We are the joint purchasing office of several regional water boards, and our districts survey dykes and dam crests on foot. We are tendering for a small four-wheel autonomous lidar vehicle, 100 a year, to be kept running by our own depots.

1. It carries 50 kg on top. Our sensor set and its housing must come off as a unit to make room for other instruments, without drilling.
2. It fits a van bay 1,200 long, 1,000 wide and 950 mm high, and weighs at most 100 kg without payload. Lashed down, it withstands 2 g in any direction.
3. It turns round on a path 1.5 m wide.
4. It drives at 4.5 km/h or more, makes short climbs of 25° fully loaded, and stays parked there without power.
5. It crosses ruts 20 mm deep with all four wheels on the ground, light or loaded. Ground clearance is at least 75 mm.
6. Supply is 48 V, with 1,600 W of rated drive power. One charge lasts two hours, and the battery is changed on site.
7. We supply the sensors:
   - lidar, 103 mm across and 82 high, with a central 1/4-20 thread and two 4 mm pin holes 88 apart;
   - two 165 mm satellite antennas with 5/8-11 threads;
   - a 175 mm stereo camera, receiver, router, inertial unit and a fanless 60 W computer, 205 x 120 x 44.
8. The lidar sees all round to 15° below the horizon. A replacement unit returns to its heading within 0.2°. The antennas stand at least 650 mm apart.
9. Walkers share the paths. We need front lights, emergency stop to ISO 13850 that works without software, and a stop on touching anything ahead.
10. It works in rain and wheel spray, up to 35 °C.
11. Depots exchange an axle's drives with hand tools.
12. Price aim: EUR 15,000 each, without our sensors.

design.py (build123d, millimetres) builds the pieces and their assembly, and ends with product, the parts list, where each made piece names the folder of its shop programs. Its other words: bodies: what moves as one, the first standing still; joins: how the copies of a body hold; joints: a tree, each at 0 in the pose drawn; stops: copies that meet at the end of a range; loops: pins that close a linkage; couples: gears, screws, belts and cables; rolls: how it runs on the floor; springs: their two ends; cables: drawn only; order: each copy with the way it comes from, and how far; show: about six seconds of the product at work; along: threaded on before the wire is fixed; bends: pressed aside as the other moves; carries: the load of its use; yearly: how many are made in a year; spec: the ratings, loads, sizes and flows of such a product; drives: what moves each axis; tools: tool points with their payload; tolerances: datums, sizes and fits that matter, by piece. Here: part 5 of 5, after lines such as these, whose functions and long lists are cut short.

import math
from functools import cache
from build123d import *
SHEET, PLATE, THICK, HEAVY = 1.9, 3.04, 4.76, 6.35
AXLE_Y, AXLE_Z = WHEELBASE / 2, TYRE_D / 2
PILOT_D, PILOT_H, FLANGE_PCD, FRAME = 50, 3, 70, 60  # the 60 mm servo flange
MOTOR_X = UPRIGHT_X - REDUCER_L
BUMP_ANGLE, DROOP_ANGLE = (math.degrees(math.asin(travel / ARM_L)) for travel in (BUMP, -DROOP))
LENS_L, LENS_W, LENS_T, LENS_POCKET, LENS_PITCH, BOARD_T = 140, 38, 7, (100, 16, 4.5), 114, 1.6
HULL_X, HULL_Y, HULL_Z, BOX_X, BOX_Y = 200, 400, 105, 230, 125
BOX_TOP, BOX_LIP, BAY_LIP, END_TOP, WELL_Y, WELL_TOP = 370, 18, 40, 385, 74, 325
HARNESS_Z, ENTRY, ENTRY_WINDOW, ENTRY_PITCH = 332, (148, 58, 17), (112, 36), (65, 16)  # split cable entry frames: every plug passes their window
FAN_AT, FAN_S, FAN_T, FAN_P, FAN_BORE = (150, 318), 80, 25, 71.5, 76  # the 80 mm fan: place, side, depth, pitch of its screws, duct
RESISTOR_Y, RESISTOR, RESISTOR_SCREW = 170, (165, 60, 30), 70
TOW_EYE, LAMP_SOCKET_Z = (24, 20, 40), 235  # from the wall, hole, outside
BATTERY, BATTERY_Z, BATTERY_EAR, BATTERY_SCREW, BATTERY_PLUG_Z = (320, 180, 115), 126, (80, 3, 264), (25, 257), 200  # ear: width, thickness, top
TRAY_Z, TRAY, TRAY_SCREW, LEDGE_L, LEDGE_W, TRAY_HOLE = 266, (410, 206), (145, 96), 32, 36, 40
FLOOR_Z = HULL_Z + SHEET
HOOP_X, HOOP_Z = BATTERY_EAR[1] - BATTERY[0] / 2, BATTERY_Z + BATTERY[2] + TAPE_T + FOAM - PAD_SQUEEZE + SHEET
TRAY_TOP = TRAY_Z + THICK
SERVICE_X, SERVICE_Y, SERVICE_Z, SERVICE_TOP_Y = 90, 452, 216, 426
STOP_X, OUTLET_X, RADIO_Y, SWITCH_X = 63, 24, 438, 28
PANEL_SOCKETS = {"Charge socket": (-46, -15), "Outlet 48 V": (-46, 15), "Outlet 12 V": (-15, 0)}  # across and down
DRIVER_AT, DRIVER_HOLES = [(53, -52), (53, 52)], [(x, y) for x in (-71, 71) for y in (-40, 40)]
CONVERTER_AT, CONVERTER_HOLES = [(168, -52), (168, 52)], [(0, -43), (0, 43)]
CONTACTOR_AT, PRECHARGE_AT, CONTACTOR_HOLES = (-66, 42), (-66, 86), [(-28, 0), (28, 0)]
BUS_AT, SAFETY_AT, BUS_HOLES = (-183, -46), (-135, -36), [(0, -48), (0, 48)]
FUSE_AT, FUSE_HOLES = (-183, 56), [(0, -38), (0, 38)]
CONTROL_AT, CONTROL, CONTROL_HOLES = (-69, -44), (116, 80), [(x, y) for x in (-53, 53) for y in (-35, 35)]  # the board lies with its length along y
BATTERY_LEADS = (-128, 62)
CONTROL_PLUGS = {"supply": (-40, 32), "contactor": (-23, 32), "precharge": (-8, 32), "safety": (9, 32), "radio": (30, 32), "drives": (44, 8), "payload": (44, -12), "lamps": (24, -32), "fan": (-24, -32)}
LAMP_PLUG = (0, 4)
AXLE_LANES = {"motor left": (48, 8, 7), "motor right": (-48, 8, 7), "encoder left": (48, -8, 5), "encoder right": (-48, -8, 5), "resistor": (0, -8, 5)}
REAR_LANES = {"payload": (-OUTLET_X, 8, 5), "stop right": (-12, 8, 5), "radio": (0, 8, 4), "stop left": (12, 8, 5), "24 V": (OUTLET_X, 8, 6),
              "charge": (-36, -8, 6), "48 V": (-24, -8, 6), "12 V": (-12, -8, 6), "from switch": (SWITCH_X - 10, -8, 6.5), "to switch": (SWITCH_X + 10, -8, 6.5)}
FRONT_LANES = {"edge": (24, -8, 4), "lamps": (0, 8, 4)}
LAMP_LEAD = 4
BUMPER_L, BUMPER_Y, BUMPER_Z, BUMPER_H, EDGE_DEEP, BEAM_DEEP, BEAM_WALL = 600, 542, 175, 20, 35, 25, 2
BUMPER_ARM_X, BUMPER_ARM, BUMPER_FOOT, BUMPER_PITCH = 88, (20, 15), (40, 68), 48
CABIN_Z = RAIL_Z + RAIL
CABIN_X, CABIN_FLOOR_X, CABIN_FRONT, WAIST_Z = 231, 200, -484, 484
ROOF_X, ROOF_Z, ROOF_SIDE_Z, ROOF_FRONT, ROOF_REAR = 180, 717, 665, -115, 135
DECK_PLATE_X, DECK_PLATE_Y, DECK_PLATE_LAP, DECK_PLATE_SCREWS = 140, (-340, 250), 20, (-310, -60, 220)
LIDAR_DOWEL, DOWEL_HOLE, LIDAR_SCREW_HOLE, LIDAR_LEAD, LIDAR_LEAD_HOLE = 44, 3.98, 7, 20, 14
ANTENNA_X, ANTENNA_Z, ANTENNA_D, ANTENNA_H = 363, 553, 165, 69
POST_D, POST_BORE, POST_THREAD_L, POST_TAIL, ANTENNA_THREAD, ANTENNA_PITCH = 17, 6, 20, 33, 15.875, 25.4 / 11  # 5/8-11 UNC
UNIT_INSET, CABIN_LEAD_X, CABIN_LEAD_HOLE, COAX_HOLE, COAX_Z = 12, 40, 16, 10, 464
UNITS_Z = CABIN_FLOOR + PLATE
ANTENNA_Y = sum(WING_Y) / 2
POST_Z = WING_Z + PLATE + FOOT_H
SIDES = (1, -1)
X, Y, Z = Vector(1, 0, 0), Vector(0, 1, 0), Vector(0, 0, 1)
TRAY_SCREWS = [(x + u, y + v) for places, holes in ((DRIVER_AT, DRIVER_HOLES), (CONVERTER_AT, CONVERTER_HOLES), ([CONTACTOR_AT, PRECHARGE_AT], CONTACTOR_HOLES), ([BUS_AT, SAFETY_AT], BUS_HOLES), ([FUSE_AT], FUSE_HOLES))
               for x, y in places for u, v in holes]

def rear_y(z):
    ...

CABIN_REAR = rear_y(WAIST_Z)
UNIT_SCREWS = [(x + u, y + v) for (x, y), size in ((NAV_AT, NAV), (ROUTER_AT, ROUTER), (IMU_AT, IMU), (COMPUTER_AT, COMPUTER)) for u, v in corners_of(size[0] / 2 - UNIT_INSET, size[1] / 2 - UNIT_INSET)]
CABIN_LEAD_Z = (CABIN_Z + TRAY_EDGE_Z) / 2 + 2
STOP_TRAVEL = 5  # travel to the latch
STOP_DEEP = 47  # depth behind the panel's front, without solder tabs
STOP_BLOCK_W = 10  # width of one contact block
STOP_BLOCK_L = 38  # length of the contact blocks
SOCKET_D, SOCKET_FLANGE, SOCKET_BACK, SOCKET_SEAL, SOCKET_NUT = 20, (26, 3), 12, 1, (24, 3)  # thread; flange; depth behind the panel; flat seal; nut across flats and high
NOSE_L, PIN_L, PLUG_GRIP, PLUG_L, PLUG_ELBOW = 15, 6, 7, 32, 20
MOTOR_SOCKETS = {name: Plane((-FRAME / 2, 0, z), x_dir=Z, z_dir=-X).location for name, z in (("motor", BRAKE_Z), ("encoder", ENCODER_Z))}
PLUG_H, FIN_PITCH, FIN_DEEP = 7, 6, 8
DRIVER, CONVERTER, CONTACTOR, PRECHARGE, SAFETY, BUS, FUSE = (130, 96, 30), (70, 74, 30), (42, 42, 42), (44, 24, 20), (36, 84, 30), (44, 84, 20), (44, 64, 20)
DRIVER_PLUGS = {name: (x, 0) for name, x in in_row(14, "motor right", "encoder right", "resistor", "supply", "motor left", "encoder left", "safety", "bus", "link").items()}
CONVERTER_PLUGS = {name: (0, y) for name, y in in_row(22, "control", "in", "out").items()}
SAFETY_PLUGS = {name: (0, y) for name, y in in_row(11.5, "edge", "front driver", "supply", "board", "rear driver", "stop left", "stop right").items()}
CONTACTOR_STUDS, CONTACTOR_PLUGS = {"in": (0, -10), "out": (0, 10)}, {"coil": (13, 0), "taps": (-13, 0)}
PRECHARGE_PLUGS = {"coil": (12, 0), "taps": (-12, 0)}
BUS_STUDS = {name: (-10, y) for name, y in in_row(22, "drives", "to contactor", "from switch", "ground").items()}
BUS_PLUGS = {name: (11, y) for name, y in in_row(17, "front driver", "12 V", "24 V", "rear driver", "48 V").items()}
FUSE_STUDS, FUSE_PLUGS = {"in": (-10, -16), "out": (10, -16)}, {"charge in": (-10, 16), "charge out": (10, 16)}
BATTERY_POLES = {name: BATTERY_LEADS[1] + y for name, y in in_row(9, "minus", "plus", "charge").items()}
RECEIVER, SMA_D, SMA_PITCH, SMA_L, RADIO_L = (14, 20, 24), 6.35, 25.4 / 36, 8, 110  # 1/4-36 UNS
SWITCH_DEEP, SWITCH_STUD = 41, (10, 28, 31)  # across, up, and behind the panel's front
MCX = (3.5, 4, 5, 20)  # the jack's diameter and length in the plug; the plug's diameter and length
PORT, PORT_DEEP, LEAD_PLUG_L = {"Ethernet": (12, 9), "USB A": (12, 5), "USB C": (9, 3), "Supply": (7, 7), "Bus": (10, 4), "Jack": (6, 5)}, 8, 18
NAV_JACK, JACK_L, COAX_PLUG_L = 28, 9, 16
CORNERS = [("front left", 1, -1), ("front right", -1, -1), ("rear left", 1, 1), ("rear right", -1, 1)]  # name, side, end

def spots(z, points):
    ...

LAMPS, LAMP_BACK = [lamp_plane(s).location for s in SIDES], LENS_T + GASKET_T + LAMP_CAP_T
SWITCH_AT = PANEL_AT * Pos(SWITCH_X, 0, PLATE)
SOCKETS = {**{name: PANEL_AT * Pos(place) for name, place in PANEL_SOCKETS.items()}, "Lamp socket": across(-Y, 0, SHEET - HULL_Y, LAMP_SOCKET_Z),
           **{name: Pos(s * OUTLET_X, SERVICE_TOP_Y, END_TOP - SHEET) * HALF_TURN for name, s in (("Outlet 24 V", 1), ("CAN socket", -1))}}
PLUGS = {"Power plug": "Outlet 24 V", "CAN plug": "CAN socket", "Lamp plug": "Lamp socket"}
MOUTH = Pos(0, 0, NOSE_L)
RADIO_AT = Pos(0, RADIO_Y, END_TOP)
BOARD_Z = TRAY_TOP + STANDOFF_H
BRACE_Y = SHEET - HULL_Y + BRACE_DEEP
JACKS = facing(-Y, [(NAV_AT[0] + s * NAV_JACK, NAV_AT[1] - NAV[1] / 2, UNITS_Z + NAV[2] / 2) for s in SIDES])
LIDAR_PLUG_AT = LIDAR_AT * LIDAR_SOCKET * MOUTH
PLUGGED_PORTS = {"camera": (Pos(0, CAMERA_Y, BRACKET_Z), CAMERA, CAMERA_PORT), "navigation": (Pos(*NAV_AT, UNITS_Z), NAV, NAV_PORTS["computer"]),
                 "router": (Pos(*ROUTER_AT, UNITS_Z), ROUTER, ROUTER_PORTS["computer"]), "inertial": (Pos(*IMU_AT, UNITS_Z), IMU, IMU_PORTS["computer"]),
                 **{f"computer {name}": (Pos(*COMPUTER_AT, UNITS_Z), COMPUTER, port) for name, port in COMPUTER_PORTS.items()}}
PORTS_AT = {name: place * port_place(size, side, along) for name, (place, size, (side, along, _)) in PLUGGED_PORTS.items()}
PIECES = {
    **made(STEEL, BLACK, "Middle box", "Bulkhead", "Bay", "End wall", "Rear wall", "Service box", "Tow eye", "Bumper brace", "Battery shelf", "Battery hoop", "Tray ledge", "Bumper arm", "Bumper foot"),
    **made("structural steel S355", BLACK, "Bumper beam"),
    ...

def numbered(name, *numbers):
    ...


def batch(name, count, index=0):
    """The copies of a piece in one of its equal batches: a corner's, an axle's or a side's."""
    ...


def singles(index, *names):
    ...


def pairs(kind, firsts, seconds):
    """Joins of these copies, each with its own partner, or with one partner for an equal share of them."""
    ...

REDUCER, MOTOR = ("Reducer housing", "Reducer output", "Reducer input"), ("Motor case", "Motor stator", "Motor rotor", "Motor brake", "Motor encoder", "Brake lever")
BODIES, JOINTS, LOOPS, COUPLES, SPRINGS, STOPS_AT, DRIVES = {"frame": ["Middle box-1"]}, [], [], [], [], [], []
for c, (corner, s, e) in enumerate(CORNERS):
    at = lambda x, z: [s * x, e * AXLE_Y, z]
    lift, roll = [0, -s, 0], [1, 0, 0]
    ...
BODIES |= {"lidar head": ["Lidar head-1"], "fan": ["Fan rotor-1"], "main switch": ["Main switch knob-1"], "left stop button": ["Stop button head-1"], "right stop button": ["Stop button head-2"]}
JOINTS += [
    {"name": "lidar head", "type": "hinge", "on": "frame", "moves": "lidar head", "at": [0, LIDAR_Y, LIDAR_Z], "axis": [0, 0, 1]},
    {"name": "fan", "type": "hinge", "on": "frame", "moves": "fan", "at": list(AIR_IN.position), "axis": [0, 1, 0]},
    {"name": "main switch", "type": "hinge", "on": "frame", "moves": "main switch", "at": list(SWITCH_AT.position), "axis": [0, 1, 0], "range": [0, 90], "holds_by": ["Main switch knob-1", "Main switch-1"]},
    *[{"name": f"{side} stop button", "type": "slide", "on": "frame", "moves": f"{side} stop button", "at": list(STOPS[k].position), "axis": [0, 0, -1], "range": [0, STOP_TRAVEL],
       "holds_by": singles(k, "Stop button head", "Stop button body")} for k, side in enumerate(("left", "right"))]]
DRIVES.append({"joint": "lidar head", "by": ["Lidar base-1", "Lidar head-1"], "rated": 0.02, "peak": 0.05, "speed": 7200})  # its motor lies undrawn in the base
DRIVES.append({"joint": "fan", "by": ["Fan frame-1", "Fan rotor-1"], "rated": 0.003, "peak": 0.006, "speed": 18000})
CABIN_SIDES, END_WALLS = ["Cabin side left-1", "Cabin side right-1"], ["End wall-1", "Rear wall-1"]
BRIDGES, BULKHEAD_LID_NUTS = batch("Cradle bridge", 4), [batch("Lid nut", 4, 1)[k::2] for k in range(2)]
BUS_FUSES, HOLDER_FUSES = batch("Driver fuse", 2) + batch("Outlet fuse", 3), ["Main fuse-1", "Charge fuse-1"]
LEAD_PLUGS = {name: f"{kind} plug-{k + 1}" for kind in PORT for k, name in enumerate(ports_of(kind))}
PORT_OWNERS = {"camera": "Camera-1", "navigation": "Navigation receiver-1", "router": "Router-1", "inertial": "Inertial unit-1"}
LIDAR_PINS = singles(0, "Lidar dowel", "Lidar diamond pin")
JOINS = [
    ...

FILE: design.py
    *pairs("press", batch("Bearing outer ring", 4), batch("Upright", 4)), *pairs("press", batch("Bearing inner ring", 4), batch("Hub", 4)), *pairs("press", LIDAR_PINS, ["Pedestal cap-1"]),
    # Fuses and plugs that the spring contacts of their sockets grip
    *pairs("press", BUS_FUSES, ["Bus block-1"]), *pairs("press", HOLDER_FUSES, ["Fuse holder-1"]), *pairs("press", batch("Antenna plug", 2), batch("Antenna base", 2)),
    *[[plug, PORT_OWNERS.get(name, "Computer-1"), "press"] for name, plug in LEAD_PLUGS.items()],
    # Circlips and grommets
    *pairs("snap", batch("Hub circlip", 4), batch("Hub", 4)), *pairs("snap", batch("Cabin grommet", 2) + batch("Coax grommet", 2), ["Cabin tray-1"]),
    *pairs("snap", batch("Edge grommet", 2), ["End wall-1", "Bumper brace-1"]), ["Tray grommet-1", "Electrics tray-1", "snap"], ["Roof grommet-1", "Roof stiffener-1", "snap"],
    *pairs("snap", batch("Lamp grommet", 2), batch("Lamp cap", 2)),
    # The lenses are bonded with elastic sealant; pad, tape and the hatches' gaskets are self-adhesive
    *pairs("glue", batch("Lamp lens", 2), ["Nose-1"]), ["Battery pad-1", "Battery hoop-1", "glue"], ["Slip tape-1", "Battery pad-1", "glue"],
    ["Door gasket-1", "Battery door-1", "glue"], ["Box gasket-1", "Box lid-1", "glue"], ["Panel gasket-1", "Service panel-1", "glue"]]


# ---------------------------------------------------------------- Order of assembly
# Each weldment is coated before its grommets go in. Screws in metal and wheel studs get medium thread locker, which is no join of the list

def put(names, way=None, travel=0, *then):
    """A step: these copies come from way; then lists any further moves on their way out."""
    names = [names] if isinstance(names, str) else names
    if then:
        return {"put": names, "path": [list(move) for move in (way * travel, *then)]}
    return {"put": names} if way is None else {"put": names, "from": list(way), "travel": travel}


def group(name, steps, *way):
    return [{"group": name, "steps": steps}, put("@" + name, *way)]


def arm_steps(c, level, out, fore):
    """A wishbone with its bushes and stubs, hung in the cradle; its two screws go in from outside."""
    k = 2 * c + level
    from_both_sides = lambda name, travel: [put(copy, way, travel) for copy, way in zip(batch(name, 2, k), (fore, -fore))]
    steps = [put(singles(k, "Wishbone")), *from_both_sides("Pivot bush", 20), *from_both_sides("Pivot stub", 20)]
    if level:
        steps += [put(singles(2 * c, "Damper clevis"), Z, 30), put(batch("Clevis screw", 2, 2 * c), Z, 40)]
    return group(f"{CORNERS[c][0]} {('lower', 'upper')[level]} wishbone", steps, out, 120) + from_both_sides("Inner pivot screw", 70)


def drive_steps(c, out, fore):
    """The upright with its bushes, hub, reducer and motor."""
    bushes = batch("Upright bush", 4, c)
    return [put(singles(c, "Upright")), put(bushes[::2], fore, 20), put(bushes[1::2], -fore, 20), put(singles(c, "Bearing outer ring", "Bearing inner ring"), out, 50),
            *group(f"{CORNERS[c][0]} bearing cover", [put(singles(c, "Bearing cover")), put(singles(c, "Hub seal"), out, 15)], out, 15),
            put(singles(c, "Hub"), out, 60), put(singles(c, "Hub circlip"), -out, 40), put(singles(c, *REDUCER), -out, 50), put(batch("Reducer screw", 4, c), out, 90),
            put(singles(c, *MOTOR), -out, 40), put(batch("Motor screw", 4, c), -out, 140), put(batch("Wheel stud", 3, c), out, 30)]


def axle_steps(a):
    """A cradle with the suspension and drive of two wheels."""
    inward, plates = Y if a == 0 else -Y, batch("Cradle plate", 2, a)
    steps = [put(singles(a, "Cradle web")), put(plates[0], inward, 20), put(plates[1], -inward, 20), put(batch("Cradle bridge", 2, a), Z, 20)]
    for c in (2 * a, 2 * a + 1):
        out, fore = X * CORNERS[c][1], Y * CORNERS[c][1]
        steps += [put(singles(2 * c + 1, "Damper clevis"), out, 60), put(batch("Clevis screw", 2, 2 * c + 1), -Z, 45, out * 60), *arm_steps(c, 0, out, fore), *arm_steps(c, 1, out, fore)]
    for c in (2 * a, 2 * a + 1):
        out, fore = X * CORNERS[c][1], Y * CORNERS[c][1]
        steps += [put(singles(c, "Damper tube", "Damper rod", "Damper spring", "Damper buffer"), out, 130), put(batch("Eye screw", 2, c), fore, 130), put(batch("Eye nut", 2, c), -fore, 90),
                  *group(f"{CORNERS[c][0]} drive", drive_steps(c, out, fore), out, 260), put(batch("Outer pivot screw", 2, c), fore, 180), put(batch("Pivot nut", 2, c), -fore, 50)]
    return steps


def socket_steps(name, way, *behind):
    """A socket with its seal from behind its wall, and its nut from way."""
    k = list(SOCKETS).index(name)
    return [*group(name.lower(), [put(f"{name}-1"), put(singles(k, "Socket seal"), way, 30)], -way, *behind), put(singles(k, "Socket nut"), way, 40)]


def hatch_steps(name, cover, gasket, spacers, way):
    return [put(cover), put(gasket, -way, 20), put(batch(name + " spacer", spacers), -way, 20)]


def bulkhead_steps(k, way):
    ledges = [step for j in (2 * k, 2 * k + 1) for step in group(f"tray ledge {j + 1}", [put(singles(j, "Tray ledge")), put(singles(j, "Tray nut"), -Z, 40)], -way, 40)]
    return [put(singles(k, "Bulkhead")), put(BULKHEAD_LID_NUTS[k], -Z, 10, way * -40), put(batch("Entry nut", 4, k) + batch("Filter nut", 4, k), -way, 40), *ledges]


def lamp_steps(k):
    return [put(singles(k, "Lamp lens")), put(singles(k, "Lamp board"), Y, 10), put(singles(k, "Lamp gasket"), Y, 20), put(singles(k, "Lamp cap"), Y, 20), put(singles(k, "Lamp grommet"), Y, 10),
            put(batch("Screw seal ring", 2, k) + batch("Screw seal lip", 2, k), Y, 10), put(batch("Lamp screw", 2, k), Y, 35)]


def shell_side(k):
    s = SIDES[k]
    return [put(CABIN_SIDES[k]), put(batch("Shell nut", 3, k), Vector(-s, 0, 1).normalized(), 90)]


END_WAYS = (-Y, Y)
WALL_STEPS = [
    [put(batch("Bumper nut", 4), Y, 40), put("Bumper brace-1", Y, 40)],
    [put(batch("Entry nut", 4, 2), Y, 20), put("Bumper brace-2", -Y, 40), put(batch("Tow eye", 2), Y, 20), *group("service box", [put("Service box-1"), put(batch("Panel nut", 6), -Y, 70)], Y, 20)]]
HULL_STEPS = [
    put("Middle box-1"), put(batch("Door nut", 8), X, 10, Y * 260), put(batch("Lid nut", 4), -Z, 10, Y * 220),
    *group("battery holder", [put("Battery hoop-1"), put(batch("Battery nut", 2), X, 340), put("Battery shelf-1", -Z, 10)], Y, 260),
    *[step for k, way in enumerate(END_WAYS) for step in (
        *group(f"bulkhead {k + 1}", bulkhead_steps(k, way), way, 40),
        *group(f"bay {k + 1}", [put(singles(k, "Bay")), put(batch("Cradle nut", 3, 2 * k + 1), Z, 25, way * 220), put(batch("Rail nut", 4, k), -Z, 10, way * 260)], way, 20),
        *group(f"end wall {k + 1}", [put(END_WALLS[k]), put(batch("Cradle nut", 3, 2 * k), Z, 10, way * -30), *WALL_STEPS[k]], way, 40))],
    put("Edge grommet-1", -Y, 20), put("Edge grommet-2", Y, 20, Z * 260)]
TRAY_STEPS = [
    put("Electrics tray-1"), put("Tray grommet-1", Z, 15),
    put([*batch("Servo driver", 2), *singles(0, "Converter 12 V", "Converter 24 V", "Contactor", "Precharge unit", "Safety relay", "Bus block", "Fuse holder")], Z, 20),
    put(batch("Unit screw", len(TRAY_SCREWS)), Z, 60), put(batch("Standoff", 4), Z, 60), put(batch("Standoff screw", 4), -Z, 20), put("Control board-1", Z, 50), put(batch("Board screw", 4), Z, 50)]
BAY_STEPS = [  # the harness is laid through the open windows, and the split frames close round it
    put(batch("Brake resistor", 2), Z, 10, Z * 310), put(batch("Resistor screw", 4), -Z, 20),
    put(singles(0, "Fan frame", "Fan rotor"), -Y, 20, X * 90, Z * 150), put("Air filter-1", -Y, 20, X * 90, Z * 150), put(batch("Fan screw", 4), -Y, 50, X * 90, Z * 150),
    put("Air filter-2", Y, 20, X * -90, Z * 150), put(batch("Filter screw", 4), Y, 30, X * -90, Z * 150),
    *[step for k, (name, way) in enumerate((("Front", -Y), ("Rear", Y), ("Tail", -Y))) for step in (
        put([f"Entry frame-{k + 1}", f"{name} entry insert-1"], way, 20, Z * 120), put(batch("Entry screw", 4, k), way, 40, Z * 120))],
    *socket_steps("Lamp socket", -Y, 40, Z * 200)]
PANEL_STEPS = [
    *hatch_steps("Panel", "Service panel-1", "Panel gasket-1", 6, Y), put(singles(0, "Main switch", "Main switch knob"), -Y, 40), put("Main switch nut-1", Y, 40),
    *[step for name in PANEL_SOCKETS for step in socket_steps(name, Y, 70)]]
SERVICE_STEPS = [  # what hangs under the box's top is wired outside, and goes in through the panel's window
    *[step for k, s in enumerate(SIDES) for step in (put(singles(k, "Stop button body", "Stop button head"), Z, 40), put(singles(k, "Stop button nut"), -Z, 105, X * -40 * s, Y * 80),
                                                     put(singles(k, "Stop button contacts"), -Z, 80, X * -40 * s, Y * 80))],
    *socket_steps("Outlet 24 V", Z, 110, Y * 80), *socket_steps("CAN socket", Z, 110, Y * 80), put("Radio receiver-1", -Z, 100, Y * 80), put("Radio antenna-1", Z, 50),
    *group("service panel", PANEL_STEPS, Y, 60), put(batch("Panel screw", 6), Y, 50), put(batch("Socket cap", 3), Y, 40)]
BUMPER_STEPS = [put("Bumper beam-1"), put(batch("Bumper arm", 2), Y, 40), put(batch("Bumper foot", 2), Y, 10), put("Sensing edge-1", -Y, 10), put(batch("Edge screw", 3), Y, 160)]
COVER_STEPS = [  # it carries no wiring but the lamps' lead, which has a plug
    put("Deck-1"), *[put(singles(k, "Step"), -Z, 30, X * -60 * s, Z * -100) for k, s in enumerate(SIDES)], put(batch("Brow", 2), -Z, 120), put("Nose-1", -Y, 120), put("Tail-1", Y, 120),
    *[put(f"Cover gusset-{k}", s * X, 5, e * Y * 70, Z * -220) for k, s, e in ((1, 1, 1), (2, -1, 1), (3, -1, -1), (4, 1, -1))],
    *[step for k in range(2) for step in group(f"lamp {k + 1}", lamp_steps(k), Y, 40, Z * -170)]]
CABIN_STEPS = [
    put("Cabin tray-1"), put(batch("Cabin grommet", 2), Y, 20), *[put(singles(k, "Coax grommet"), Vector(s, 0, -1).normalized(), 40) for k, s in enumerate(SIDES)],
    *group("equipment", [put("Equipment plate-1"), put(batch("Plate nut", 6), Z, 10), put(singles(0, "Navigation receiver") + batch("Antenna jack", 2), Z, 20), put(singles(0, "Router", "Inertial unit", "Computer"), Z, 40), put(batch("Equipment screw", len(UNIT_SCREWS)), -Z, 20)], Z, 40),
    *group("camera", [put("Camera bracket-1"), put(batch("Bracket nut", 4), Z, 10, Y * 80), put(singles(0, "Camera", "Camera face"), Z, 10), put(batch("Camera screw", 2), -Z, 70)], Z, 60),
    put(batch("Plate screw", 6) + batch("Bracket screw", 4), -Z, 20), put(batch("Coax plug", 2), -Y, 10, Z * 90),
    *[put(plug, PLUGGED_PORTS[name][2][0], 10, Z * 90) for name, plug in LEAD_PLUGS.items()]]
MAST_STEPS = [
    put("Pedestal foot-1"), put("Pedestal wall-1", Z, 20), put("Pedestal wall-2", Z, 70), put("Pedestal cap-1", Z, 10), put(LIDAR_PINS, Z, 20),
    put(singles(0, "Lidar base", "Lidar window", "Lidar cap", "Lidar head"), Z, 20), put("Lidar screw-1", -Z, 80), put("Lidar plug-1", -Z, 80)]
SHELL_STEPS = [
    put("Roof-1"), *group("roof stiffener", [put("Roof stiffener-1"), put(batch("Pedestal nut", 4), -Z, 30)], -Z, 250), put("Hood-1", -Y, 300), *[step for k, s in enumerate(SIDES) for step in group(f"cabin side {k + 1}", shell_side(k), -Z, 270)],
    put("Roof grommet-1", Z, 10), *group("lidar mast", MAST_STEPS, Z, 10), put(batch("Pedestal screw", 4), Z, 160)]
ORDER = [
    *HULL_STEPS, *group("electrics", TRAY_STEPS, Z, 150), put(batch("Tray screw", 4), Z, 150), *BAY_STEPS, *SERVICE_STEPS,
    *group("lid", hatch_steps("Lid", "Box lid-1", "Box gasket-1", 8, Z), Z, 150), put(batch("Lid screw", 8), Z, 130),
    *[step for a, name in enumerate(("front axle", "rear axle")) for step in (*group(name, axle_steps(a), -Z, 300), put(batch("Cradle screw", 6, a), -Z, 30))],
    put(batch("Motor plug", 4) + batch("Encoder plug", 4), Z, 310),
    *group("bumper", BUMPER_STEPS, -Y, 20), put(batch("Bumper screw", 4), -Y, 170),
    *[step for c, (_, s, _) in enumerate(CORNERS) for step in (put(singles(c, "Rim", "Tyre"), s * X, 110), put(singles(c, "Hub cap"), s * X, 50), put(batch("Wheel nut", 3, c), s * X, 30))],
    *group("cover", COVER_STEPS, Z, 300), put("Lamp plug-1", -Y, 16, Z * -280), put(batch("Rail pad", 2), Z, 20), put(batch("Rail", 2), Z, 20),
    put(batch("Slot nut", 4)[::2], -Y, 100), put(batch("Slot nut", 4)[1::2], Y, 280), put(batch("Rail screw", 8), Z, 70),
    put(numbered("Stay nut", 1, 4), -Y, 530), put(numbered("Stay nut", 2, 3), Y, 530),
    *group("cabin floor", CABIN_STEPS, Z, 20), put(batch("Clamp washer", 4), Z, 100), put(batch("Clamp screw", 4), Z, 110),
    *group("cabin shell", SHELL_STEPS, Z, 110), *[put(batch("Shell screw", 3, k), Vector(s, 0, -1).normalized(), 40, s * X * 120) for k, s in enumerate(SIDES)],
    *[step for k, s in enumerate(SIDES) for step in (
        *group(f"wing {k + 1}", [put(singles(k, "Wing")), put(batch("Wing stay", 2, k), -Z, 20)], s * X, 130), put(batch("Stay washer", 2, k), s * X, 240), put(batch("Stay screw", 2, k), s * X, 260),
        put(singles(k, "Antenna foot"), Z, 60), put(singles(k, "Antenna post"), Z, 80), put(singles(k, "Post nut"), -Z, 30, s * X * 80),
        *group(f"antenna {k + 1}", [put(singles(k, "Antenna base", "Antenna dome")), put(singles(k, "Antenna plug"), -Z, 30)], Z, 320))],
    put(["Power plug-1", "CAN plug-1"], Z, 500),
    *group("battery pad", [put("Battery pad-1"), put("Slip tape-1", -Z, 10)], -Z, 30, X * -420), put("Battery-1", -X, 420), put(batch("Battery screw", 2), -X, 100), put(BUS_FUSES + HOLDER_FUSES, -X, 140),
    *group("door", hatch_steps("Door", "Battery door-1", "Door gasket-1", 8, -X), -X, 120), put(batch("Door screw", 8), -X, 120)]


# ---------------------------------------------------------------- Cables

RED_CORE, BLACK_CORE, GREY_LEAD, MOTOR_LEAD = "red rubber", "black rubber", "grey plastic", "#e8741a plastic"
BEND_R = 3.3  # diameters


def cable(d, finish, *corners):
    """A lead on the frame through these corners, each one rounded."""
    points = [Vector(corner) for corner in corners]
    ways = [(b - a).normalized() for a, b in zip(points, points[1:])]
    through = [(points[0], ways[0])]
    for point, before, after in zip(points[1:], ways, ways[1:]):
        back = BEND_R * d * math.tan(math.radians(before.get_angle(after)) / 2)
        through += [(point - before * back, before), (point + after * back, after)] * (back > 0.01)
    return {"d": d, "finish": finish, "through": [["frame", list(point), list(way)] for point, way in [*through, (points[-1], ways[-1])]]}


def terminals(place, size, *rows):
    """The top of each plug and stud on a unit of the electrics tray."""
    return {name: (place[0] + x, place[1] + y, TRAY_TOP + size[2] + PLUG_H) for row in rows for name, (x, y) in row.items()}


def point(place, *spot):
    return tuple((place * Pos(*spot)).position)


def jumper(d, finish, start, end, z):
    """From one terminal up to the height z, and down on to another."""
    return cable(d, finish, start, *spots(z, [start[:2], end[:2]]), end)


def trunk(lane, finish, start, route, *on):
    """From a terminal into its lane of the harness, and on by these corners, where None keeps the lane's x or z. route: the height it rises to, any places it goes by, and the y at which it joins the lane."""
    (x, up, d), (high, *by, gather) = lane, route
    z = HARNESS_Z + up
    return cable(d, finish, start, *spots(high, [start[:2], *by]), (x, gather, z), *[(x if u is None else u, v, z if w is None else w) for u, v, w in on])


def from_battery(lead):
    """This lead, begun at the battery's plug behind the door and led under the tray."""
    start, x, z = lead["through"][0][1], -BATTERY[0] / 2 - PLUG_H, (HOOP_Z + TRAY_Z) / 2 - 3
    below = cable(lead["d"], lead["finish"], *[(u, start[1], w) for u, w in ((x, BATTERY_PLUG_Z), (x - 23, BATTERY_PLUG_Z), (x - 23, z), (start[0], z))], start)
    return {**lead, "through": below["through"][:-1] + lead["through"][1:]}


def to_panel(name):
    """The last corners of a lead to a socket of the service panel."""
    x, y, z = point(SOCKETS[name], 0, 0, -SOCKET_BACK)
    return [(None, HULL_Y + 15, None), (x, y - 17, z), (x, y, z)]


def to_end(end):
    """The last corners of a lead that leaves its lane straight up or down."""
    return [(None, end[1], None), end]


def wheel_lead(c, name, route):
    """From a driver through the bulkhead and the cradle's notch, and in a free bow down to its plug on the motor."""
    (corner, s, e), (finish, straight, bow, high) = CORNERS[c], WHEEL_BOWS[name]
    plug, lane = MOTOR_X + MOTOR_SOCKETS[name].position.Z, f"{name} {corner.split()[1]}"
    lead = trunk(AXLE_LANES[lane], finish, ON_DRIVER[e][lane], route, (None, e * (AXLE_Y + straight), None))
    lead["through"] += [[f"{corner} upright", place, [0, 0, -1]] for place in (
        [(AXLE_LANES[lane][0] * 2 + s * plug) / 3, e * (AXLE_Y + bow), AXLE_Z + high], [s * plug, e * AXLE_Y, AXLE_Z + FRAME / 2 + NOSE_L + PLUG_L])]
    return lead


def lamp_lead(k):
    """One half of the twin lead from the plug on the front wall to the lamps."""
    start, end = point(SOCKETS["Lamp socket"] * MOUTH, SIDES[k] * LAMP_LEAD / 2, PLUG_L, PLUG_ELBOW), point(LAMPS[k], LAMP_PLUG[0], -LAMP_PLUG[1], LENS_T + BOARD_T)
    return cable(LAMP_LEAD, GREY_LEAD, start, (*start[:2], end[2]), (end[0], start[1], end[2]), end)


def port(name, beyond=0):
    """Where the lead leaves the plug in this port of the cabin, or so far beyond."""
    return point(PORTS_AT[name], 0, 0, LEAD_PLUG_L + beyond)


def cabin_lead(plug, name):
    """From an angled plug on the service box, through the cabin's rear wall to the computer."""
    start, end = SOCKETS[PLUGS[plug]] * MOUTH * Pos(0, PLUG_L, PLUG_ELBOW), port(name)
    return cable(6, BLACK_CORE, point(start, 0, 0), point(start, 0, 20), *[(end[0], CABIN_REAR + y, CABIN_LEAD_Z) for y in (25, -45)], port(name, 45), end)


def coax(k):
    """Down the hollow post, under the wing, through the tray's chamfer and along the floor to the receiver."""
    s, chamfer_x, low, floor = SIDES[k], CABIN_FLOOR_X + COAX_Z - CABIN_Z, POST_Z - POST_TAIL - 12, UNITS_Z + 2
    before, plug = (point(JACKS[k], 0, 0, JACK_L + COAX_PLUG_L + beyond) for beyond in (12, 0))
    return cable(3, BLACK_CORE, (s * ANTENNA_X, ANTENNA_Y, ANTENNA_Z + POST_THREAD_L - MCX[3]), (s * ANTENNA_X, ANTENNA_Y, low), (s * (chamfer_x + COAX_Z - low), ANTENNA_Y, low),
                 (s * (chamfer_x - 12), ANTENNA_Y, COAX_Z + 12), (s * 150, ANTENNA_Y, floor), (s * 150, before[1], floor), before, plug)


ON_BATTERY = {name: (BATTERY_LEADS[0], y, TRAY_TOP + 6) for name, y in BATTERY_POLES.items()}  # where they come up through the tray
ON_FUSE, ON_BUS = terminals(FUSE_AT, FUSE, FUSE_STUDS, FUSE_PLUGS), terminals(BUS_AT, BUS, BUS_STUDS, BUS_PLUGS)
ON_CONTACTOR, ON_PRECHARGE = terminals(CONTACTOR_AT, CONTACTOR, CONTACTOR_STUDS, CONTACTOR_PLUGS), terminals(PRECHARGE_AT, PRECHARGE, PRECHARGE_PLUGS)
ON_SAFETY, (ON_12, ON_24) = terminals(SAFETY_AT, SAFETY, SAFETY_PLUGS), [terminals(place, CONVERTER, CONVERTER_PLUGS) for place in CONVERTER_AT]
ON_DRIVER = {e: terminals(place, DRIVER, DRIVER_PLUGS) for e, place in zip((-1, 1), DRIVER_AT)}
ON_BOARD = {name: (CONTROL_AT[0] - y, CONTROL_AT[1] + x, BOARD_Z + BOARD_T) for name, (x, y) in CONTROL_PLUGS.items()}
ON_SWITCH = {name: point(SWITCH_AT, s * SWITCH_STUD[0], -SWITCH_STUD[1], -SWITCH_STUD[2]) for name, s in (("to switch", 1), ("from switch", -1))}
DOWN_Y = BRACE_Y + 14  # the nose's leads come down between the front cradle and the wall
WHEEL_BOWS = {"motor": (MOTOR_LEAD, 5, 34, 143), "encoder": (GREY_LEAD, -12, 14, 128)}  # finish; from the axle: where the straight ends, and the bow's reach and height
WHEEL_ROUTES = {"motor": [(325, -68), (331, -106), (361, 116), (352, 84)], "encoder": [(326, -88), (333, -106), (332, 114), (330, (-45, 105), 116)]}

POWER_CABLES = [
    from_battery(jumper(6.5, RED_CORE, ON_BATTERY["plus"], ON_FUSE["in"], 359)), from_battery(jumper(6.5, BLACK_CORE, ON_BATTERY["minus"], ON_BUS["ground"], 321)),
    from_battery(jumper(6, GREY_LEAD, ON_BATTERY["charge"], ON_FUSE["charge in"], 324)), trunk(REAR_LANES["charge"], GREY_LEAD, ON_FUSE["charge out"], (318, 102), *to_panel("Charge socket")),
    *[trunk(REAR_LANES[name], RED_CORE, start, route, *to_end(ON_SWITCH[name])) for name, start, route in (("to switch", ON_FUSE["out"], (356, (5, 90), 100)), ("from switch", ON_BUS["from switch"], (359, -30)))],
    jumper(6.5, RED_CORE, ON_BUS["to contactor"], ON_CONTACTOR["in"], 345), jumper(6.5, RED_CORE, ON_CONTACTOR["out"], ON_BUS["drives"], 362), jumper(4, RED_CORE, ON_CONTACTOR["taps"], ON_PRECHARGE["taps"], 334),
    jumper(8, BLACK_CORE, ON_BUS["front driver"], ON_DRIVER[-1]["supply"], 344), jumper(8, BLACK_CORE, ON_BUS["rear driver"], ON_DRIVER[1]["supply"], 354),
    *[trunk(AXLE_LANES["resistor"], RED_CORE, ON_DRIVER[e]["resistor"], route, *to_end((0, e * RESISTOR_Y, FLOOR_Z + RESISTOR[2] + PLUG_H))) for e, route in ((-1, (332, -114)), (1, (338, 110)))],
    jumper(6, BLACK_CORE, ON_BUS["12 V"], ON_12["in"], 360), jumper(6, BLACK_CORE, ON_BUS["24 V"], ON_24["in"], 340),
    jumper(5, BLACK_CORE, ON_12["control"], ON_BOARD["supply"], 347), jumper(5, BLACK_CORE, ON_24["control"], ON_SAFETY["supply"], 355),
    trunk(REAR_LANES["48 V"], BLACK_CORE, ON_BUS["48 V"], (324, 90), *to_panel("Outlet 48 V")), trunk(REAR_LANES["12 V"], BLACK_CORE, ON_12["out"], (366, 2), *to_panel("Outlet 12 V")),
    trunk(REAR_LANES["24 V"], BLACK_CORE, ON_24["out"], (331, 98), *to_end(point(SOCKETS["Outlet 24 V"], 0, 0, -SOCKET_BACK)))]
SAFETY_CABLES = [
    *[trunk(REAR_LANES[name], GREY_LEAD, ON_SAFETY[name], route, *[(x, SERVICE_TOP_Y + STOP_BLOCK_W / 2, z) for x, z in ((None, None), (s * (STOP_X - STOP_BLOCK_L / 2), END_TOP - STOP_DEEP + 8))])
      for name, s, route in (("stop left", 1, (338, 54)), ("stop right", -1, (336, 72)))],
    trunk(FRONT_LANES["edge"], GREY_LEAD, ON_SAFETY["edge"], (328, -70), (None, DOWN_Y, None), *[(BUMPER_ARM_X, y, BUMPER_Z) for y in (DOWN_Y, -BUMPER_Y)]),
    jumper(5, GREY_LEAD, ON_SAFETY["front driver"], ON_DRIVER[-1]["safety"], 353), jumper(5, GREY_LEAD, ON_SAFETY["rear driver"], ON_DRIVER[1]["safety"], 352),
    jumper(5, GREY_LEAD, ON_BOARD["safety"], ON_SAFETY["board"], 328), jumper(4, GREY_LEAD, ON_BOARD["contactor"], ON_CONTACTOR["coil"], 334), jumper(4, GREY_LEAD, ON_BOARD["precharge"], ON_PRECHARGE["coil"], 363)]
SIGNAL_CABLES = [
    jumper(4, GREY_LEAD, ON_BOARD["drives"], ON_DRIVER[-1]["bus"], 346), jumper(4, GREY_LEAD, ON_DRIVER[-1]["link"], ON_DRIVER[1]["link"], 323),
    trunk(REAR_LANES["payload"], GREY_LEAD, ON_BOARD["payload"], (318, 84), *to_end(point(SOCKETS["CAN socket"], 0, 0, -SOCKET_BACK))),
    trunk(REAR_LANES["radio"], GREY_LEAD, ON_BOARD["radio"], (322, 72), *to_end(point(RADIO_AT, 0, 0, -SHEET - RECEIVER[2]))),
    trunk((-FAN_AT[0], FAN_AT[1] - HARNESS_Z, 3), BLACK_CORE, ON_BOARD["fan"], (318, -114), (None, -BOX_Y, None)),
    trunk(FRONT_LANES["lamps"], GREY_LEAD, ON_BOARD["lamps"], (319, -66), *to_end((0, DOWN_Y, LAMP_SOCKET_Z)), point(SOCKETS["Lamp socket"], 0, 0, -SOCKET_BACK)), *map(lamp_lead, range(2))]
WHEEL_CABLES = [wheel_lead(c, name, route) for name, routes in WHEEL_ROUTES.items() for c, route in enumerate(routes)]
LIDAR_END, LIDAR_PORT = point(LIDAR_PLUG_AT, 0, 0, PLUG_L), port("computer lidar")
CABIN_CABLES = [
    cabin_lead("Power plug", "computer supply"), cabin_lead("CAN plug", "computer bus"),
    cable(5, BLACK_CORE, LIDAR_END, (*LIDAR_END[:2], ROOF_Z - 30), *[(0, rear_y(z) - 10, z) for z in (ROOF_Z - 30, LIDAR_PORT[2])], LIDAR_PORT),  # the way round leaves slack for lifting the shell
    cable(4, BLACK_CORE, port("camera"), port("camera", 25), *[(125, y, UNITS_Z + 10) for y in (DECK_PLATE_Y[0], -70)], port("computer camera", 25), port("computer camera")),
    *[cable(5, BLACK_CORE, port(name), port(name, 30), port(f"computer {name}", 70), port(f"computer {name}")) for name in ("navigation", "router")],
    cable(4, BLACK_CORE, port("inertial"), (port("computer inertial")[0], *port("inertial")[1:]), port("computer inertial", 12), port("computer inertial")), *map(coax, range(2))]
CABLES = POWER_CABLES + SAFETY_CABLES + SIGNAL_CABLES + WHEEL_CABLES + CABIN_CABLES

WHEELS, ARMS_AT = [f"{corner} wheel" for corner, _, _ in CORNERS], [f"{corner} lower arm" for corner, _, _ in CORNERS]
product = {
    "name": "Four-wheel lidar vehicle", "yearly": 100, "pieces": PIECES, "bodies": BODIES, "joins": JOINS, "joints": JOINTS, "loops": LOOPS, "couples": COUPLES, "springs": SPRINGS, "stops": STOPS_AT, "drives": DRIVES,
    "bends": [singles(c, "Damper buffer", "Damper tube") for c in range(len(CORNERS))],
    "rolls": {"along": [0, -1, 0], "wheels": [[wheel, f"Tyre-{c + 1}"] for c, wheel in enumerate(WHEELS)]},
    "tools": [{"on": "Rail-1", "at": [0, 0, CABIN_Z], "payload_kg": 50}], "carries": [{"on": batch("Rail", 2), "newtons": 490}],
    # Supply rails. All fuses are changed through the battery door
    #   48 V: battery, 20 Ah, 100 A peak -> 80 A fuse -> main switch -> bus block, on 6.5 mm cores of 10 mm2
    #   Charging, 10 A: capped socket on the service panel -> 6 mm lead -> 15 A fuse -> the battery's charge port
    #   48 V drives: bus block -> contactor, 100 A -> two 40 A fuses -> the front and the rear twin servo driver, 2 x 15 A and 2 x 30 A peak each, on 8 mm two-core leads.
    #     The precharge unit lies across the contactor: it fills the drivers' capacitors with 1.2 A at most for one second, before the board closes the contactor
    #   48 V, 10 A: 15 A fuse before the contactor -> 6 mm lead -> capped outlet on the service panel
    #   24 V: converter on a 15 A fuse before the contactor. Output limited to 15 A -> 6 mm lead -> outlet on top of the service box -> 6 mm plug lead -> computer, 2.5 A;
    #     output limited to 3 A -> 5 mm lead -> safety relay, and through it the four brakes, 1.4 A in all
    #   12 V: converter on a 15 A fuse before the contactor. Output limited to 15 A -> 6 mm lead -> capped outlet on the service panel;
    #     output limited to 3 A -> 5 mm lead -> control board, which makes 5 V and 3.3 V, so that a short at an outlet leaves the controller running
    #   12 V and 5 V in the cabin: the computer's sensor outputs and USB ports, 2.5 A in all
    # The stop circuit works without processor and CAN
    #   Both contacts of each stop button (5 mm leads) and the sensing edge (4 mm lead through the bumper's arm) go to the safety relay. When it drops, its contacts cut
    #     both channels of the drivers' safe torque off and, by two contacts in series, the brakes' 24 V (5 mm lead to each driver), and the 12 V of the contactor's and the precharge unit's coils.
    #     The contactor's mirror contact lies in its feedback loop, on the relay's own 24 V, and is read by the board, so a welded contactor bars the next start
    #   After the edge was hit, the relay lets go once the edge is free: the brakes' levers free the wheels for pushing the vehicle back, or for towing it by its eyes
    #   Braking energy that the battery cannot take goes through each driver's chopper, at 58 V, into a 200 W resistor on the bay's floor, 5 mm lead
    # Loads, inputs and their cables
    #   Four motors, 10 A rated, 17 A at 70 N m: one channel each of their axle's driver, 7 mm orange lead with a plug at both ends
    #   Four brakes, 24 V 0.3 A: that channel's brake output, two cores in the motor's lead
    #   Four encoders: that channel's 5 V encoder input, 5 mm grey lead with a plug at both ends
    #   Drivers: CAN from the board's socket "drives" to the front one, and on to the rear one, 4 mm leads
    #   Contactor's coil, 0.45 A, and mirror contact: socket "contactor". Precharge unit's coil: socket "precharge". Both on 4 mm leads
    #   Safety relay: socket "safety", 5 mm lead of six cores: the coils' 12 V out and back, the feedback loop in and back, the 24 V report of the edge, and ground
    #   Radio receiver, under its outside antenna: socket "radio", 5 V and S.BUS, 4 mm lead
    #   Two lamps, 12 V 55 mA each: socket "lamps" -> 4 mm lead -> socket in the front wall -> plug with a twin 4 mm lead
    #   Fan, 12 V 0.17 A: socket "fan", 3 mm lead. Some 35 m3/h pass the two filters and the fins of drivers and converters, and their 120 W warm that air by 10 K
    #   Computer: CAN from the socket "payload" -> CAN socket on the service box -> 6 mm plug lead
    #   Lidar with its motor (1 A), navigation receiver and router: Ethernet and 12 V from the computer, 5 mm leads
    #   Camera and inertial unit: USB from the computer, 4 mm leads. Two antennas: 3 mm coax to the navigation receiver, threaded from the cabin with its slim MCX plug first
    #   Leads of two or more cores are drawn as one, and the plugs on the tray's units as one with their sockets
    #   The hull carries no current, and nothing is over 60 V. All bare terminals lie in the battery box, the service box or a lamp, each shut by a gasket
    "cables": CABLES, "order": ORDER,
    "show": [{"light": True, "seconds": 0.3},
             {"move": {"roll": 500, "lidar head": 720, "fan": 1440}, "seconds": 1.6},
             {"move": {"roll": 700, "lidar head": 1080, **dict(zip(ARMS_AT, (BUMP_ANGLE, BUMP_ANGLE, 0, 0)))}, "seconds": 1},
             {"move": {"roll": 900, "lidar head": 1440, **dict(zip(ARMS_AT, (0, 0, BUMP_ANGLE, BUMP_ANGLE)))}, "seconds": 1},
             {"move": {"roll": 0, "lidar head": 2160, **dict.fromkeys(ARMS_AT, 0)}, "seconds": 1.8},
             {"move": {"left stop button": STOP_TRAVEL}, "seconds": 0.3}],
    "tolerances": {"Pedestal cap": {"general": "ISO 2768-mK", "datums": [[0, -LIDAR_DOWEL, THICK], *[[s * LIDAR_DOWEL, 0, THICK / 2] for s in SIDES]],
                                    "features": [{"at": [s * LIDAR_DOWEL, 0, THICK / 2], "size": "H7", "position": 0.1} for s in SIDES]}},  # both pins' holes are reamed through one bushed jig
    "spec": {"grams": 90000, "volts": 48, "watts": 1600},  # 70 kg of the base, and an estimate of 20 for cabin, rails and sensors
}
